**Background**

A purchasing group for car-body press shops buys the wear parts of its robots' vacuum grippers by yearly tender. The grippers lift oiled steel sheet between presses. The group needs a set of eight round vacuum suction cups, one each of nominal size 22, 30, 40, 50, 60, 80, 100 and 125 mm.

**Goals**

- Suction at -0.6 bar, in size order: 16, 22, 38, 53, 82, 135, 190 and 250 N. Payloads at rest are set at half of this.
- Size 100 also withstands a pull-off of 357 N and a side force of 220 N on dry sheet.
- Take up height differences of 4 mm (size 22), 8 mm (30), 10 mm (40 to 60) and 20 mm (80 to 125).
- Grip a sheet lying up to 10 degrees out of square.
- Hold the payload at rest against a firm stop, so that the sheet does not swing.

**Constraints**

- The holders have male parallel pipe threads with a washer: G1/8 for size 22, G1/4 for 30 and 40, G3/8 for the rest. The stubs are up to 8, 10 and 12 mm long. Vacuum comes through them.
- Cups are changed with 13, 17 and 22 mm open-ended spanners, in the same order.
- No cup stands more than 75 mm from its holder's face.
- The clear patch on the panel is 1.3 times the nominal size across; the gripping cup stays inside it.
- The set weighs at most 500 g, since it rides on the robot's wrist.
- Drawing oil is always present, at 10 to 60 °C. Nothing may pass onto the sheet that spoils later painting.
- Volume is 5,000 sets a year. Manufacturing cost should stay below €60 a set, tooling included.

---

## What the forces ask of each lip

At -0.6 bar the air presses with 0.06 N/mm². A lip that seals at 100.8 mm encloses 7,980 mm², which gives an upper limit of 479 N. That covers the 357 N pull-off, but the lip peels before it reaches this limit. Size 22 has the tightest suction rating: it seals at 21.8 mm, so 373 mm² × 0.06 = 22 N, against 16 N.

The side force of 220 N needs a friction coefficient of at least 220 / 479 = 0.46. That is plausible on dry sheet, but it has to be tested.

Tilt sets a second demand. At 10 degrees the two sides of a lip differ in height by its diameter × 0.176: 3.8 mm in size 22 and 10.8 mm in size 60. The stroke must exceed that.

## One and a half folds

| Question | Choice | Alternative | Why it loses |
|---|---|---|---|
| Taking up height | Bellows of 1.5 folds | Flat cup | Its travel is the depth of its dish: 12, 13 and 17 mm in the three largest sizes, against 20 |
| Number of folds | 1.5 | 2.5 | A second fold of the same shape adds about 27 mm to size 125, making 95 mm against 75 |
| Firm stop | Studded support moulded with the body | Separate stop screwed in | Eight more pieces and their fitting, against the cost aim |
| Insert metal | Aluminium | Steel | The largest insert is 26 cm³; steel adds 26 × 5.15 = 134 g and takes the set to 571 g |
| Number of inserts | Five for eight cups | One for each thread | The insert of size 80 would leave over 10 mm of the 125's support unbacked all round |

Size 125 governs the height. Its spanner end takes 12 mm, the body up to the face of the support 17.5 mm, the studs 6.5 mm and the stroke 32 mm, which makes 68 mm.

The strokes, from size 22 up, are 4.5, 9, 11, 12.5, 12.5, 22, 25.8 and 32 mm.

## A fold that closes round its own stop

The cone on the collar widens to a crest, and a second cone narrows to the waist under the lip. Vacuum folds these walls and the throat comes down round the support. The throat is wider than the support in every size. The closest is size 30: 20 mm round 18.5 mm, or 0.75 mm a side.

The walls must be supple enough to leave some pull once the sheet lies on the studs. They are 0.8 mm in size 22 and 2.2 to 2.6 mm in size 125. The inside of each crest has a radius larger than the wall, from 1.1 to 3.8 mm, so the closed fold keeps an open loop there instead of a crease.

Size 100 carries the extra pull-off rating. Its walls are 2 to 3.3 mm and its lip is 4.4 mm thick at the root. A ring inside the waist, 2.4 mm high at the throat, holds the waist wide and round under full pull.

## Sealing through oil

A narrow edge, 0.4 to 1.5 mm proud of the dish, touches the sheet first. Inside it stand lugs that are highest at the throat and fade toward the rim, so they do not hold the edge off.

Sizes 40, 50, 60, 100 and 125 have one ring groove for oil, with eight branches that drain it toward the throat. Size 80 has three fine grooves, broken into four arcs. Sizes 22 and 30 have no room for a groove. Twelve low ribs stiffen the back of the lip from size 40 up.

As the dish flattens, the lip spreads. Its flattened radius is the throat's radius plus the dish's slant length plus the rim. Size 40 comes closest to its limit, at 46 mm across against 52 mm.

## Rubber, metal and the joint between them

Natural rubber swells in drawing oil. Silicone is ruled out because its traces spoil paint. Nitrile rubber (NBR) of 60 Shore A stands the oil and the temperature at a modest price.

The rubber is vulcanised to the insert's flange, and a ring rib on the flange also locks into the collar. At 357 N, if only the flat of the foot, 30 mm across outside the 9 mm bore, carried the pull, the bond would see 357 / 643 = 0.56 MPa. The sides of the flange share that load.

| Piece | Count | Material | Process |
|---|---|---|---|
| Cups 22 to 125 | 1 of each | NBR | Transfer moulded over the insert |
| Insert XS, for 22 | 1 | Aluminium 6061-T6 | Turned, threaded, hexagon milled |
| Insert S, for 30 and 40 | 2 | Same | Same |
| Insert M, for 50, 60 and 80 | 3 | Same | Same |
| Insert L, for 100 | 1 | Same | Same |
| Insert XL, for 125 | 1 | Same | Same |

## Getting a closed fold off its core

With a cure of up to 12 minutes, 5,000 cups take 1,000 hours a year in one cavity. One simple transfer mould per size is therefore enough, and injection tooling would not pay.

The inside of the fold is an undercut, so each cup is stretched off its core. Size 80 is the worst: its 39 mm throat must pass 59 mm, a stretch of 51%. This also keeps the mean wall below 3 mm. The support's sides have 4 degrees of draft. The outside is formed by a split ring, which leaves two fine seams.

The inserts are turned from bar. Die casting would need five tools and risks pores in threads that must hold vacuum.

## The way of the air

Nothing is driven, and there are no cables. Air runs from the dish between the studs, down the support's bore and through the insert's floor into the holder. The air hole is 4 mm in sizes 22 to 40 and 6 mm in the others.

With the sheet down on the studs, size 30 still has 14.4 mm² between its inner studs, more than the 12.6 mm² of its hole. Size 22 has only about 5 mm² there, so it vents more slowly. I accept that for its small volume.

## From bar to gripper

1. Turn, thread and ream the insert, mill its hexagon and deburr it.
2. Mask the port and hexagon. Blast the flange and coat it with bonding agent.
3. Set the insert on the core, close the mould, press in the rubber and cure.
4. Open the ring, stretch the cup off and trim the flash.
5. Test each cup for leaks on a flat plate.

In service, a worn cup is unscrewed at its hexagon and replaced together with its insert. The holder's washer seals on the insert's flat end.

## Check against the brief

| Target | Verdict |
|---|---|
| Suction ratings | To be tested. I estimate size 22 lets go at 18 N, against 16 |
| Pull-off 357 N, size 100 | To be tested. My estimate only just reaches it, with no margin |
| Side force 220 N | To be tested |
| Height take-up | The strokes allow it: 4.5, 9, 11 to 12.5 and 22 to 32 mm; full closing of the folds to be tested |
| Tilt of 10 degrees | Every stroke allows it; sealing to be tested |
| Payload on a firm stop | To be tested. Tightest is size 60, with an estimated 49 N of pull for 41 N of payload |
| Threads and spanners | Met: ports 10, 12 and 15 mm deep for stubs of up to 8, 10 and 12 mm; hexagons of 13, 17 and 22 mm |
| Height 75 mm | Met: 68 mm at most |
| Clear patch | Met: lips spread to at most 1.15 times the nominal size; the tightest is size 22's collar, 27 mm against 28.6 |
| Mass 500 g | Met: an estimated 437 g |
| Oil, temperature, paint | NBR suits the oil; residue on the sheet to be tested |
| 5,000 sets a year | Met on cure time, with one cavity per size |
| €60 a set | Not shown: moulds, inserts, rubber and press hours still have to be priced. Shared inserts, moulded-in supports, NBR and simple moulds serve it |

Besides the tests and prices named above, three points stay open. The full rated suction is available only with the fold drawn open, so a hard acceleration can lift the sheet off the studs. The group has yet to tell me its robots' accelerations; the pull left on the studs must then be checked against them, and the folds made more supple where it falls short. The hinges bend sharply on every cycle, and their life in oil still needs a test. A thicker fold in size 100 would give pull-off margin, but it would be harder to strip off the core. Trials of both must settle that wall before the mould is released.

design.py (build123d, millimetres) builds the pieces and their assembly, and ends with product, the parts list, where each made piece names the folder of its shop programs. Its other words: joins: how the copies of a body hold; order: each copy with the way it comes from, and how far; show: about six seconds of the product at work; stands: false if it is held, hung or bolted down; mounted: what a wall, door or bench holds; part_of: the larger machine; limbs: a latch, tab or flap that bends as part of its piece; carries: the load of its use; yearly: how many are made in a year; spec: the ratings, loads, sizes and flows of such a product; tools: tool points with their payload.

FILE: design.py
"""Set of eight round bellows suction cups of 1.5 folds, for oiled sheet: NBR vulcanised to aluminium inserts.

Every piece has its origin on its centre line, in the plane where the collar ends and the insert's flange
lies bare. The lip looks along +z.
"""

import math
from dataclasses import dataclass

from build123d import *


# ---------------------------------------------------------------- sizes of the inserts


@dataclass(frozen=True)
class Port:
    """Female pipe thread to ISO 228-1, and the hexagon round it."""

    name: str
    major: float
    minor: float
    pitch: float
    depth: float  # to the floor
    relief_d: float  # thread relief
    air_d: float  # reamed hole in the floor
    hex_af: float
    corner_d: float  # the hexagon's corners are turned off


@dataclass(frozen=True)
class Insert:
    port: Port
    hex_h: float  # higher than an open-ended spanner is thick
    flange_d: float
    flange_h: float
    foot_d: float  # flat that backs the support
    rib_w: float  # ring rib that locks into the collar


G18 = Port("G1/8", major=9.728, minor=8.566, pitch=0.907, depth=10, relief_d=10, air_d=4, hex_af=13, corner_d=14.5)
G14 = Port("G1/4", major=13.157, minor=11.445, pitch=1.337, depth=12, relief_d=13.5, air_d=4, hex_af=17, corner_d=19)
G38 = Port("G3/8", major=16.662, minor=14.95, pitch=1.337, depth=15, relief_d=17, air_d=6, hex_af=22, corner_d=24.5)

INSERT_XS = Insert(G18, hex_h=7, flange_d=21, flange_h=6, foot_d=16, rib_w=1)  # cup 22
INSERT_S = Insert(G14, hex_h=7.5, flange_d=22, flange_h=7, foot_d=16, rib_w=1)  # cups 30 and 40
INSERT_M = Insert(G38, hex_h=10.5, flange_d=31, flange_h=7, foot_d=25, rib_w=1.2)  # cups 50 to 80
INSERT_L = Insert(G38, hex_h=11.5, flange_d=35, flange_h=12, foot_d=34, rib_w=1.2)  # cup 100
INSERT_XL = Insert(G38, hex_h=12, flange_d=53, flange_h=13, foot_d=41, rib_w=1.5)  # cup 125

RELIEF_W = 2.65
RIB_FROM, RIB_TO = 1.2, 2.7  # above the flange's bare face
FLARE_FROM = 3.5  # where the flange starts to narrow to its foot
FOOT_R = 2
RIB_R = 0.4  # no sharp edge cuts the rubber
HEX_CHAMFER, PORT_CHAMFER, AIR_CHAMFER = 0.6, 0.3, 0.3

# ---------------------------------------------------------------- sizes of the rubber bodies


@dataclass(frozen=True)
class Fold:
    """Walls and hinges of the bellows.

    Supple at neck and waist, it closes with enough pull left to keep the rated payload on the support's studs.
    The mean wall stays under 3, so that the fold strips off the mould's core.
    """

    lower: tuple  # wall of the cone on the collar: at the neck, and at the crest
    upper: tuple  # wall of the cone under the lip: at the crest, and at the waist
    lip: float  # wall at the lip's root, measured along the centre line
    waist: float  # from the throat out to the corner that the waist's radius rounds
    waist_hinge: float  # radius outside the waist
    crest_hinge: float  # radius inside the crest: the closed fold keeps an open loop there
    root_hinge: float  # radii in the gap between fold and support
    root_h: float  # floor of that gap, which the waist sinks into
    ring: float = 0  # height at the throat of a ring inside the waist, which holds it wide and round under full pull


@dataclass(frozen=True)
class Body:
    """Half section of a cup. A size in _h stands above the collar's end, one in _drop lies below the lip plane."""

    insert: Insert
    fold: Fold
    height: float  # mounting face to lip plane
    stroke: float  # lip plane to the studs of the support
    lip_d: float
    seal_d: float
    rim: float  # upright edge of the lip
    bead: float  # sealing edge, proud of the dish
    dome: float  # shoulder on the lip's back, proud of a straight cone
    throat_d: float
    throat_drop: float
    crest_d: float
    crest_drop: float
    crest_land: float
    neck_d: float
    neck_h: float
    collar_d: float
    collar_h: float
    support_d: float
    stud: float  # height of the support's studs, and of the air's way between them
    bore_d: float
    blend: float  # the edges of collar, crest, throat and rim are rounded in proportion to it

    @property
    def top(self):
        return self.height - self.insert.hex_h

    @property
    def bead_r(self):
        return self.seal_d / 2 - self.bead

    @property
    def waist(self):
        r = self.throat_d / 2 + self.fold.waist
        return Vector(r, self.dish_z(r) - self.fold.lip)

    @property
    def shoulder(self):
        rim = Vector(self.lip_d / 2, self.top - self.rim)
        return self.waist + (rim - self.waist) * SHOULDER_AT - Vector(0, self.dome)

    @property
    def crest_z(self):
        return self.top - self.crest_drop

    @property
    def pad_z(self):
        return self.top - self.stroke - self.stud

    def dish_z(self, r):
        """Height of the lip's working face at radius r."""
        slope = (self.throat_drop - self.bead) / (self.bead_r - self.throat_d / 2)
        return self.top - self.bead - slope * (self.bead_r - r)


FOLD_125 = Fold((2.2, 2.3), (2.6, 2.4), lip=2.5, waist=2.5, waist_hinge=1.2, crest_hinge=3, root_hinge=1.5, root_h=13.5)
FOLD_100 = Fold((2, 3), (3.3, 3), lip=4.4, waist=7.2, waist_hinge=1.2, crest_hinge=3.8, root_hinge=0.7, root_h=11.5,
                ring=2.4)
FOLD_80 = Fold((1.8, 2), (2.4, 2), lip=2, waist=2, waist_hinge=0.8, crest_hinge=2.5, root_hinge=0.8, root_h=9.5)
FOLD_60 = Fold((1.4, 1.5), (1.5, 1.5), lip=1.6, waist=1, waist_hinge=1.5, crest_hinge=2, root_hinge=1.5, root_h=8.5)
FOLD_50 = Fold((1, 1.1), (1.1, 1.1), lip=1.3, waist=1, waist_hinge=1.2, crest_hinge=1.5, root_hinge=1.5, root_h=8.2)
FOLD_40 = Fold((0.9, 1), (1, 0.9), lip=1.2, waist=0.8, waist_hinge=1, crest_hinge=1.4, root_hinge=1.2, root_h=7)
FOLD_30 = Fold((1, 1), (1, 1), lip=1.2, waist=0.9, waist_hinge=1, crest_hinge=1.4, root_hinge=1, root_h=7.3)
FOLD_22 = Fold((0.8, 0.8), (0.8, 0.8), lip=1, waist=0.5, waist_hinge=0.8, crest_hinge=1.1, root_hinge=0.8, root_h=9.5)

BODY_125 = Body(INSERT_XL, FOLD_125, height=68, stroke=32, lip_d=128, seal_d=125, rim=3.2, bead=1.5, dome=1,
                throat_d=60.5, throat_drop=17, crest_d=98, crest_drop=31, crest_land=1.5,
                neck_d=58, neck_h=11, collar_d=60.5, collar_h=8, support_d=46, stud=6.5, bore_d=13, blend=1.5)
BODY_100 = Body(INSERT_L, FOLD_100, height=56.6, stroke=25.8, lip_d=103, seal_d=100.8, rim=3, bead=1, dome=0.5,
                throat_d=48.5, throat_drop=13, crest_d=77, crest_drop=22, crest_land=1.2,
                neck_d=39.5, neck_h=8.5, collar_d=40.8, collar_h=6, support_d=35.5, stud=6, bore_d=9, blend=1.2)
BODY_80 = Body(INSERT_M, FOLD_80, height=50, stroke=22, lip_d=84, seal_d=82, rim=3.5, bead=0.5, dome=1,
               throat_d=39, throat_drop=12, crest_d=66.5, crest_drop=23, crest_land=3,
               neck_d=38.5, neck_h=7.5, collar_d=40, collar_h=5.5, support_d=33, stud=4.5, bore_d=8, blend=1)
BODY_60 = Body(INSERT_M, FOLD_60, height=41, stroke=12.5, lip_d=63.5, seal_d=61.1, rim=1.5, bead=0.5, dome=0.6,
               throat_d=29, throat_drop=8, crest_d=46, crest_drop=15, crest_land=1.2,
               neck_d=35, neck_h=8.5, collar_d=38, collar_h=6.5, support_d=22, stud=2.5, bore_d=8, blend=0.8)
BODY_50 = Body(INSERT_M, FOLD_50, height=37, stroke=12.5, lip_d=53.5, seal_d=51.5, rim=1.5, bead=0.5, dome=0.4,
               throat_d=25, throat_drop=7, crest_d=40, crest_drop=14.5, crest_land=1,
               neck_d=34.5, neck_h=8.2, collar_d=39, collar_h=7, support_d=20.5, stud=2, bore_d=8, blend=0.7)
BODY_40 = Body(INSERT_S, FOLD_40, height=30.5, stroke=11, lip_d=43, seal_d=41.5, rim=1.4, bead=0.5, dome=0.3,
               throat_d=21, throat_drop=6, crest_d=31.5, crest_drop=12, crest_land=1,
               neck_d=25.5, neck_h=6.5, collar_d=28, collar_h=5, support_d=17.5, stud=1, bore_d=8, blend=0.6)
BODY_30 = Body(INSERT_S, FOLD_30, height=28, stroke=9, lip_d=32, seal_d=30.6, rim=1.2, bead=0.4, dome=0,
               throat_d=20, throat_drop=2.5, crest_d=32, crest_drop=8.5, crest_land=1,
               neck_d=25.5, neck_h=6.5, collar_d=27.5, collar_h=4.5, support_d=18.5, stud=0.8, bore_d=8.5, blend=0.5)
BODY_22 = Body(INSERT_XS, FOLD_22, height=26.5, stroke=4.5, lip_d=23, seal_d=21.8, rim=1.2, bead=0.4, dome=0,
               throat_d=15, throat_drop=2, crest_d=22, crest_drop=5.5, crest_land=0.8,
               neck_d=18, neck_h=9.7, collar_d=27, collar_h=7.5, support_d=11, stud=1, bore_d=5.5, blend=0.4)

SUPPORT_DRAFT = 4  # degrees
RING_SLOPE, RING_R = 20, 2  # underside of the waist's ring, which rides over the mould's core: degrees, root radius
SHOULDER_AT = 0.85  # of the way from waist to rim
BACK_RIBS = 12  # on the back of each domed lip; two lie in the seam
BACK_RIB_SPAN = (0.15, 0.85, 1)  # start, peak and end, of the way from waist to shoulder: the peak lies outside the crest
BACK_RIB_H = 0.008  # in lip diameters; so low that the mould's ring slides off sideways
BACK_RIB_FLANK = 10  # degrees to the lip's back, for the same reason
SEAM_W, SEAM_H = 0.4, 0.15  # line that the mould's split ring leaves

# ---------------------------------------------------------------- sizes of the treads and supports


@dataclass(frozen=True)
class Ring:
    """Lugs, studs or channels evenly spaced round the centre line; each runs from radius inner to outer."""

    form: str
    count: int
    first: float  # angle from the seam
    inner: float
    outer: float
    width: float


@dataclass(frozen=True)
class Tread:
    lugs: tuple  # the rings of one row, from the throat outward
    high: tuple  # lug height at the throat end and at the rim end
    grooves: tuple = ()  # oil grooves: inner and outer radius
    branches: Ring | None = None  # drain the oil groove toward the throat
    lands: Ring | None = None  # interrupt the oil grooves
    depth: float = 0.3  # of the grooves
    rim_lines: tuple = ()  # fine grooves round the rim, below the lip plane


def rows(count, first, *lugs):
    """Rings that stand in line, as radial rows; each lug is (form, inner, outer, width)."""
    return tuple(Ring(form, count, first, inner, outer, width) for form, inner, outer, width in lugs)


ROWS, BRANCHES = 24, 8
VEE, NOTCH = 0.4, 0.3  # depth of a lug's point and of the notch in its tail, in widths
STUD_CORNER = 0.1  # in widths
EYE = 0.35  # dimple in a round stud, in widths
RIM_LINE = 0.3  # depth of its vee

TREAD_125 = Tread(rows(ROWS, 9, ("crescent", 33, 42, 5.5), ("arrow", 41, 50, 5.5)),
                  high=(1.8, 0.4), grooves=((53, 55),), branches=Ring("oblong", BRANCHES, 1.5, 43, 54.5, 1.5), depth=0.6)
TREAD_100 = Tread(rows(ROWS, 2.5, ("block", 26.5, 30.5, 4.5), ("chevron", 31.5, 35.5, 4), ("chevron", 36.5, 39.5, 3.5),
                       ("arrow", 40.5, 44, 3.5)),
                  high=(1.2, 0.3), grooves=((45, 46.5),), branches=Ring("oblong", BRANCHES, 25, 39.5, 46, 1.2), depth=0.4)
TREAD_80 = Tread(rows(ROWS, 5.5, ("crescent", 22, 25.5, 3), ("arrow", 25.5, 32.5, 3)),
                 high=(1.2, 0.3), grooves=((33, 33.8), (34.5, 35.3), (36, 36.8)), lands=Ring("bar", 4, 35, 31, 38, 10.5),
                 depth=0.4, rim_lines=(1.1, 2.3))
TREAD_60 = Tread(rows(ROWS, 14, ("crescent", 16.5, 19.5, 2.5), ("arrow", 19.5, 25.5, 2.5)),
                 high=(1.2, 0.2), grooves=((26.5, 27.5),), branches=Ring("oblong", BRANCHES, 21.5, 22.5, 27.3, 1))
TREAD_50 = Tread(rows(ROWS, 11.5, ("shield", 13.4, 15.1, 1.7), ("shield", 15.8, 17.5, 1.7), ("shield", 18.1, 19.7, 1.5),
                      ("arrow", 20.4, 21.7, 1.3)),
                 high=(0.6, 0.2), grooves=((22.3, 23.2),), branches=Ring("oblong", BRANCHES, 34, 19.5, 23, 0.8))
TREAD_40 = Tread(rows(ROWS, 0, ("shield", 11.5, 13, 1.5), ("shield", 13.5, 15, 1.5), ("shield", 15.7, 17.2, 1.5)),
                 high=(0.5, 0.2), grooves=((18.2, 19),), branches=Ring("oblong", BRANCHES, 37.5, 15, 18.8, 0.7))
TREAD_30 = Tread(rows(16, 10, ("pip", 12, 13.5, 1.5)), high=(0.4, 0.2))
TREAD_22 = Tread(rows(12, 25, ("bar", 8, 10, 1.5)), high=(0.3, 0.1))

STUDS_125 = (*rows(8, 8, ("crescent", 8.5, 13, 6), ("chevron", 13, 18, 7), ("arrow", 17.5, 22.5, 7)),
             Ring("oblong", 8, 30.5, 16, 22.5, 4))
STUDS_100 = (*rows(4, 33, ("crescent", 5, 9.5, 5.5), ("chevron", 9.5, 13.5, 5.5)), Ring("crescent", 4, 78, 9, 13.5, 5.5),
             Ring("arrow", 8, 33, 13.5, 17.3, 5.5), Ring("pip", 8, 10.5, 14.5, 17, 2.5))
STUDS_80 = (*rows(4, 50, ("crescent", 4.5, 8, 4), ("chevron", 8, 11.5, 4)), Ring("crescent", 4, 5, 7.5, 11.5, 4.5),
            Ring("arrow", 8, 5, 11.5, 16, 4.5), Ring("oblong", 8, 27.5, 11.5, 16, 2.5))
STUDS_60 = (*rows(8, 21, ("crescent", 4.6, 7.4, 3), ("eye", 7.5, 10.7, 3.2)), Ring("oblong", 8, 43.5, 7.6, 10.6, 1.7))
STUDS_50 = (*rows(8, 39, ("crescent", 4.8, 6.9, 2.8), ("eye", 7.2, 9.9, 2.7)), Ring("oblong", 8, 16.5, 7.3, 9.8, 1.7))
STUDS_40 = (*rows(12, 21, ("pip", 4.3, 5.5, 1.2), ("pip", 6.7, 8.5, 1.8)), Ring("pip", 12, 6, 5.6, 6.8, 1.2))
STUDS_30 = (Ring("pip", 16, 2.5, 7.2, 8.9, 1.7), Ring("pip", 12, 10, 4.9, 6.3, 1.4))
STUDS_22 = (Ring("arc", 8, 22.5, 3, 3.8, 1.7), Ring("arc", 8, 0, 4.5, 5.3, 2.6))

# ---------------------------------------------------------------- the set


@dataclass(frozen=True)
class Place:
    body: Body
    insert: str  # the copy that it is bonded to
    x: float
    y: float
    seam: float  # turn of the rubber
    flats: float  # turn of the insert
    suction: float  # rating of the size: newtons at -0.6 bar, with no safety factor


SET = {
    125: Place(BODY_125, "Insert XL-1", x=84, y=13, seam=0, flats=0, suction=250),
    100: Place(BODY_100, "Insert L-1", x=-25.5, y=33.5, seam=0, flats=0, suction=190),
    80: Place(BODY_80, "Insert M-1", x=-115, y=42, seam=33, flats=12, suction=135),
    60: Place(BODY_60, "Insert M-2", x=-110.5, y=-43.5, seam=64, flats=15, suction=82),
    50: Place(BODY_50, "Insert M-3", x=-46.5, y=-47, seam=56, flats=0, suction=53),
    40: Place(BODY_40, "Insert S-1", x=-1.5, y=-54, seam=-63, flats=30, suction=38),
    30: Place(BODY_30, "Insert S-2", x=34, y=-58.5, seam=-83, flats=30, suction=22),
    22: Place(BODY_22, "Insert XS-1", x=63.5, y=-61, seam=0, flats=6, suction=16),
}

# ---------------------------------------------------------------- inserts


def half_section(corners):
    """Sketch in the xz plane through corners, each (radius from the centre line, height, fillet)."""
    with BuildSketch(Plane.XZ) as section:
        with BuildLine():
            FilletPolyline([c[:2] for c in corners], radius=[c[2] for c in corners], close=True)
        make_face()
    return section.sketch


def flange_section(insert):
    """The buried part of an insert: ring rib, flare and foot."""
    edge = insert.flange_d / 2
    rib = edge + insert.rib_w
    return half_section([
        (0, 0, 0),
        (edge, 0, 0),
        (edge, RIB_FROM, RIB_R),
        (rib, RIB_FROM, RIB_R),
        (rib, RIB_TO, RIB_R),
        (edge, RIB_TO, RIB_R),
        (edge, FLARE_FROM, 0),
        (insert.foot_d / 2, insert.flange_h, FOOT_R),
        (0, insert.flange_h, 0),
    ])


def make_insert(insert):
    port, face, foot = insert.port, -insert.hex_h, insert.flange_h
    thread, relief, air, floor = port.major / 2, port.relief_d / 2, port.air_d / 2, face + port.depth
    with BuildPart() as part:
        revolve(flange_section(insert), Axis.Z)
        # spanner end
        with BuildSketch():
            Circle(port.corner_d / 2)
        extrude(amount=face)
        chamfer(part.edges().sort_by(Axis.Z)[0], HEX_CHAMFER)
        with BuildSketch():
            Circle(port.corner_d)
            RegularPolygon(port.hex_af / 2, 6, major_radius=False, mode=Mode.SUBTRACT)
        extrude(amount=face, mode=Mode.SUBTRACT)
        # port to ISO 228-1 with its thread relief, and the air hole through the floor
        with BuildSketch(Plane.XZ):
            Polygon((0, face), (thread + PORT_CHAMFER, face), (thread, face + PORT_CHAMFER), (thread, floor - RELIEF_W),
                    (relief, floor - RELIEF_W), (relief, floor), (air, floor), (air, foot - AIR_CHAMFER),
                    (air + AIR_CHAMFER, foot), (0, foot), align=None)
        revolve(axis=Axis.Z, mode=Mode.SUBTRACT)
    return part.part


def make_insert_xs():
    return make_insert(INSERT_XS)


def make_insert_s():
    return make_insert(INSERT_S)


def make_insert_m():
    return make_insert(INSERT_M)


def make_insert_l():
    return make_insert(INSERT_L)


def make_insert_xl():
    return make_insert(INSERT_XL)


# ---------------------------------------------------------------- cups


def outside(b, proud=0):
    """Corners of the outside, from the collar's end up to the crest."""
    edge = b.blend / 2
    return [
        (b.collar_d / 2 + proud, 0, 0),
        (b.collar_d / 2 + proud, b.collar_h, 2 * b.blend),
        (b.neck_d / 2 + proud, b.neck_h, b.fold.lower[0]),
        (b.crest_d / 2 + proud, b.crest_z - b.crest_land / 2, edge),
        (b.crest_d / 2 + proud, b.crest_z + b.crest_land / 2, edge),
    ]


def inner_face(start, end, walls):
    """Two points on the inside of a cone that runs from start to end outside, and has these walls there."""
    inward = (end - start).normalized().rotate(Axis.Z, 90)
    return start + inward * walls[0], end + inward * walls[1]


def crossing(first, second):
    """Where two lines meet; each is given by two points."""
    (a, b), (c, d) = first, second
    point = a + (b - a) * ((c - a).cross(d - c).Z / (b - a).cross(d - c).Z)
    return point.X, point.Y


def under_throat(b, upper):
    """Corners from the throat to the inside of the upper cone: one bend, or the underside of the waist's ring."""
    fold, throat = b.fold, b.throat_d / 2
    if not fold.ring:
        return [(*crossing(upper, (Vector(throat, 0), Vector(throat, b.top))), fold.upper[1] + fold.waist_hinge)]
    edge = Vector(throat, b.top - b.throat_drop - fold.ring)
    underside = (edge, edge + Vector(1, 0).rotate(Axis.Z, -RING_SLOPE))
    return [(edge.X, edge.Y, b.blend / 2), (*crossing(upper, underside), RING_R)]


def inside(b):
    """Corners of the inside, from under the throat down to the foot of the support."""
    fold = b.fold
    neck, crest_from, crest_to = (Vector(corner[:2]) for corner in outside(b)[2:])
    lower, upper = inner_face(neck, crest_from, fold.lower), inner_face(crest_to, b.waist, fold.upper)
    foot = b.support_d / 2 + (b.pad_z - fold.root_h) * math.tan(math.radians(SUPPORT_DRAFT))
    return [
        *under_throat(b, upper),
        (*crossing(upper, lower), fold.crest_hinge),
        (*crossing(lower, (Vector(0, fold.root_h), Vector(foot, fold.root_h))), fold.root_hinge),
        (foot, fold.root_h, fold.root_hinge),
    ]


def cup_section(b):
    """The rubber: up the outside from the collar to the rim, and down the inside to the bore."""
    lip, bore, edge = b.lip_d / 2, b.bore_d / 2, b.blend / 2
    shoulder = [(b.shoulder.X, b.shoulder.Y, 0)] if b.dome else []
    return half_section([
        (bore, 0, 0),
        *outside(b),
        (b.waist.X, b.waist.Y, b.fold.waist_hinge),
        *shoulder,
        (lip, b.top - b.rim, 0),
        (lip, b.top, edge),
        (b.seal_d / 2, b.top, 0),  # sealing edge
        (b.bead_r, b.top - b.bead, 0),
        (b.throat_d / 2, b.top - b.throat_drop, edge),
        *inside(b),
        (b.support_d / 2, b.pad_z, 0),  # support, which ends the stroke
        (bore, b.pad_z, 0),
    ])


def seam(b):
    """The fine upright line on collar and fold where the mould's ring is split."""
    proud, sunk = outside(b, SEAM_H), outside(b, -SEAM_W)
    corners = [*proud, (b.waist.X + SEAM_H, b.waist.Y, 0), (b.waist.X - SEAM_W, b.waist.Y, 0), *reversed(sunk)]
    with BuildPart() as line:
        extrude(half_section(corners), SEAM_W / 2, both=True)
    return line.part


def back_rib(b):
    """One rib on the back of the lip: a low ridge that swells toward the shoulder. Its base lies in the rubber."""
    high = BACK_RIB_H * b.lip_d
    sunk = high / 2
    half = (high + sunk) / math.tan(math.radians(BACK_RIB_FLANK))
    start, peak, end = (b.waist + (b.shoulder - b.waist) * share for share in BACK_RIB_SPAN)
    with BuildPart() as rib:
        with BuildSketch(Plane.YZ.offset(peak.X)) as ridge:
            Polygon((0, peak.Y - high), (half, peak.Y + sunk), (-half, peak.Y + sunk), align=None)
        loft([Vertex(start.X, 0, start.Y + sunk), ridge.sketch, Vertex(end.X, 0, end.Y + sunk)], ruled=True)
    return rib.part


def lug_outline(ring, corner=0):
    """One lug on the x axis; its point or round end looks at the centre. corner: its fillets, in widths."""
    inner, outer, half = ring.inner, ring.outer, ring.width / 2
    shoulder = inner + VEE * ring.width / (2 if ring.form == "block" else 1)
    notch = [(outer - NOTCH * ring.width, 0)] if ring.form in ("chevron", "crescent") else []
    with BuildSketch() as lug:
        if ring.form in ("arrow", "chevron", "shield", "crescent", "block"):
            with BuildLine():
                if ring.form in ("arrow", "chevron"):
                    Polyline((shoulder, half), (inner, 0), (shoulder, -half))
                else:
                    ThreePointArc((shoulder, half), (inner, 0), (shoulder, -half))
                Polyline((shoulder, -half), (outer, -half), *notch, (outer, half), (shoulder, half))
            make_face()
            if corner:
                fillet(lug.vertices(), corner * ring.width)
        elif ring.form == "arc":
            Circle(outer)
            Circle(inner, mode=Mode.SUBTRACT)
            Rectangle(2 * outer, ring.width, align=(Align.MIN, Align.CENTER), mode=Mode.INTERSECT)
        else:
            with Locations(((inner + outer) / 2, 0)):
                if ring.form == "oblong":
                    SlotOverall(outer - inner, ring.width)
                elif ring.form == "bar":
                    Rectangle(outer - inner, ring.width)
                else:
                    Circle(half)
                if ring.form == "eye":
                    Circle(EYE * half, mode=Mode.SUBTRACT)
    return lug.sketch


def pattern(rings, z=0):
    """All the studs or channels of these rings, as a sketch at height z."""
    with BuildSketch(Plane.XY.offset(z)) as sketch:
        for ring in rings:
            one = lug_outline(ring, STUD_CORNER)
            with PolarLocations(0, ring.count, ring.first):
                add(one)
    return sketch.sketch


def layer(b, inner, outer, below, above):
    """Section of a layer that follows the dish; above: its height at the inner and at the outer radius."""
    return half_section([
        (inner, b.dish_z(inner) - below, 0),
        (outer, b.dish_z(outer) - below, 0),
        (outer, b.dish_z(outer) + above[1], 0),
        (inner, b.dish_z(inner) + above[0], 0),
    ])


def tread_row(b, tread):
    """One row of lugs. They fade toward the rim, so that the sealing edge touches first."""
    inner, outer = tread.lugs[0].inner - b.blend, tread.lugs[-1].outer + b.blend
    with BuildPart() as row:
        for lug in tread.lugs:
            extrude(lug_outline(lug), b.top + b.rim)
        extrude(layer(b, inner, outer, tread.depth, tread.high), inner, both=True, mode=Mode.INTERSECT)
    return row.part


def oil_grooves(b, tread):
    """Ring grooves inside the sealing band, with their branches or interruptions."""
    with BuildPart() as grooves:
        with BuildSketch():
            for inner, outer in reversed(tread.grooves):
                Circle(outer)
                Circle(inner, mode=Mode.SUBTRACT)
            if tread.branches:
                add(pattern([tread.branches]))
            if tread.lands:
                add(pattern([tread.lands]), mode=Mode.SUBTRACT)
        extrude(amount=b.top + b.rim)
        revolve(layer(b, b.throat_d / 2, b.bead_r, tread.depth, (b.bead, b.bead)), Axis.Z, mode=Mode.INTERSECT)
    return grooves.part


def make_cup(b, tread, studs):
    with BuildPart() as cup:
        # collar, fold, lip and support, round the room of the insert's flange
        revolve(cup_section(b), Axis.Z)
        revolve(flange_section(b.insert), Axis.Z, mode=Mode.SUBTRACT)
        if tread.rim_lines:
            with BuildSketch(Plane.XZ):
                with Locations([(b.lip_d / 2, b.top - drop) for drop in tread.rim_lines]):
                    RegularPolygon(RIM_LINE, 4)
            revolve(axis=Axis.Z, mode=Mode.SUBTRACT)
        # mould seam, and ribs that stiffen the lip
        line = seam(b)
        with PolarLocations(0, 2):
            add(line)
        if b.dome:
            rib = back_rib(b)
            with PolarLocations(0, BACK_RIBS):
                add(rib)
        # studs of the support: the sheet rests on them, and air passes between them to the bore
        extrude(pattern(studs, b.pad_z), b.stud)
        # tread of the lip
        if tread.grooves:
            add(oil_grooves(b, tread), mode=Mode.SUBTRACT)
        row = tread_row(b, tread)
        with PolarLocations(0, tread.lugs[0].count, tread.lugs[0].first):
            add(row)
    return cup.part


def make_cup_125():
    return make_cup(BODY_125, TREAD_125, STUDS_125)


def make_cup_100():
    return make_cup(BODY_100, TREAD_100, STUDS_100)


def make_cup_80():
    return make_cup(BODY_80, TREAD_80, STUDS_80)


def make_cup_60():
    return make_cup(BODY_60, TREAD_60, STUDS_60)


def make_cup_50():
    return make_cup(BODY_50, TREAD_50, STUDS_50)


def make_cup_40():
    return make_cup(BODY_40, TREAD_40, STUDS_40)


def make_cup_30():
    return make_cup(BODY_30, TREAD_30, STUDS_30)


def make_cup_22():
    return make_cup(BODY_22, TREAD_22, STUDS_22)


# ---------------------------------------------------------------- assembly


def cup_at(size):
    p = SET[size]
    return Location((p.x, p.y, p.body.insert.hex_h), (0, 0, p.seam))


def insert_at(size):
    p = SET[size]
    return Location((p.x, p.y, p.body.insert.hex_h), (0, 0, p.flats))


if __name__ == "__main__":
    insert_s, insert_m = make_insert_s(), make_insert_m()
    assembly = Compound(children=[
        insert_at(125) * make_insert_xl(),  # Insert XL-1
        insert_at(100) * make_insert_l(),  # Insert L-1
        *[insert_at(size) * insert_m for size in (80, 60, 50)],  # Insert M
        *[insert_at(size) * insert_s for size in (40, 30)],  # Insert S
        insert_at(22) * make_insert_xs(),  # Insert XS-1
        cup_at(125) * make_cup_125(),  # Cup 125-1
        cup_at(100) * make_cup_100(),  # Cup 100-1
        cup_at(80) * make_cup_80(),  # Cup 80-1
        cup_at(60) * make_cup_60(),  # Cup 60-1
        cup_at(50) * make_cup_50(),  # Cup 50-1
        cup_at(40) * make_cup_40(),  # Cup 40-1
        cup_at(30) * make_cup_30(),  # Cup 30-1
        cup_at(22) * make_cup_22(),  # Cup 22-1
    ])

# ---------------------------------------------------------------- motion and ratings

SQUARE, SLANTED = 0.5, 10  # degrees between sheet and support at the end of the stroke
TILTING = (80, 60)
CLEAR_OF_STUDS = 0.2
LIES_OVER = {125: (100, 80), 100: (80,), 50: (40,)}
VACUUM_BAR, SAFETY, GRAVITY = -0.6, 2, 9.81
PULL_OFF, SIDE_FORCE = 357, 220  # ratings of the 100 cup, in newtons
RUBBER, METAL, BLUE = "rubber NBR", "aluminium 6061-T6", "#2f4398 rubber"  # the rubber is of 60 Shore A


def motion(size):
    return f"Cup {size}-tilted stroke" if size in TILTING else f"Cup {size}-stroke"


def slant(size):
    return SLANTED if size in TILTING else SQUARE


def travel(size):
    """How far the lip's centre goes until the sheet meets the outermost studs."""
    b = SET[size].body
    return b.stroke - b.support_d / 2 * math.tan(math.radians(slant(size)))


def limb(size):
    """The lip and the half of the fold next to it."""
    p, b = SET[size], SET[size].body
    cut = max(b.crest_z, b.pad_z + b.stud + CLEAR_OF_STUDS)
    far = round(travel(size) / math.sin(math.radians(slant(size))), 1)
    if size in TILTING:
        at, axis = [p.x - far, p.y, b.height], [0, 1, 0]
    else:
        at, axis = [p.x, p.y + far, b.height], [1, 0, 0]
    return {"name": motion(size), "of": f"Cup {size}-1", "box": [[-b.lip_d, -b.lip_d, cut], [b.lip_d, b.lip_d, b.height]],
            "at": at, "axis": axis, "range": [0, slant(size)],
            "after": {motion(under): slant(under) for under in LIES_OVER.get(size, ())}}


def gripping(size):
    """The fold closes until the throat is level with the studs; the dish gives the rest as it spreads on the sheet."""
    b = SET[size].body
    return round(slant(size) * (b.stroke - b.throat_drop) / travel(size), 2)


def closed(sizes):
    return {motion(size): gripping(size) for size in sizes}


def lip_centre(p):
    return [p.x, p.y, p.body.height]


product = {
    "name": "Bellows suction cups, set of eight",
    "yearly": 5000,
    "pieces": {
        **{f"Cup {size}": {"folder": f"cup_{size}", "material": RUBBER, "finish": BLUE} for size in SET},
        **{f"Insert {size}": {"folder": f"insert_{size.lower()}", "material": METAL, "finish": "aluminium"}
           for size in ("XS", "S", "M", "L", "XL")},
    },
    # The flange is blasted and coated with bonding agent, and the rubber bonds to it as it cures.
    "joins": [[f"Cup {size}-1", p.insert, "overmould"] for size, p in SET.items()],
    # In use each insert is screwed onto a holder of the gripper, which brings the vacuum; there are no electrics.
    "part_of": "robot's vacuum gripper",
    "stands": False,
    "mounted": [p.insert for p in SET.values()],
    "limbs": [limb(size) for size in SET],
    "tools": [{"on": f"Cup {size}-1", "at": lip_centre(p), "payload_kg": round(p.suction / SAFETY / GRAVITY, 1)}
              for size, p in SET.items()],
    "carries": [{"on": [f"Cup {size}-1"], "newtons": p.suction, "way": [0, 0, 1]} for size, p in SET.items()],
    # No cup is pushed onto its insert: each is moulded round it, in place
    "order": [{"put": [copy], "from": [0, 0, 1], "travel": BODY_125.height}
              for size, p in reversed(SET.items()) for copy in (p.insert, f"Cup {size}-1")],
    "show": [
        {"move": closed(TILTING), "seconds": 1},  # two lips settle on a slanted sheet
        {"move": closed(SET), "seconds": 1},  # vacuum on: the folds close
        {"move": dict.fromkeys(closed(SET), 0), "seconds": 1},  # vented: the rubber springs back
        {"move": closed(SET), "seconds": 1},  # the next sheet
        {"move": closed(SET), "seconds": 1},  # held
        {"move": dict.fromkeys(closed(SET), 0), "seconds": 1},
    ],
    "spec": {
        "grams": 437,
        "loads": [{"on": "Cup 100-1", "newtons": newtons, "way": way, "at": lip_centre(SET[100])}
                  for newtons, way in ((PULL_OFF, [0, 0, 1]), (SIDE_FORCE, [1, 0, 0]))],
        "mates": [[p.insert, p.body.insert.port.name] for p in SET.values()],
        "flows": [{"of": "air", "bar": VACUUM_BAR, "in": [p.x, p.y, p.body.height - p.body.rim], "out": [p.x, p.y, 1],
                   "bore": p.body.insert.port.air_d} for p in SET.values()],
    },
}
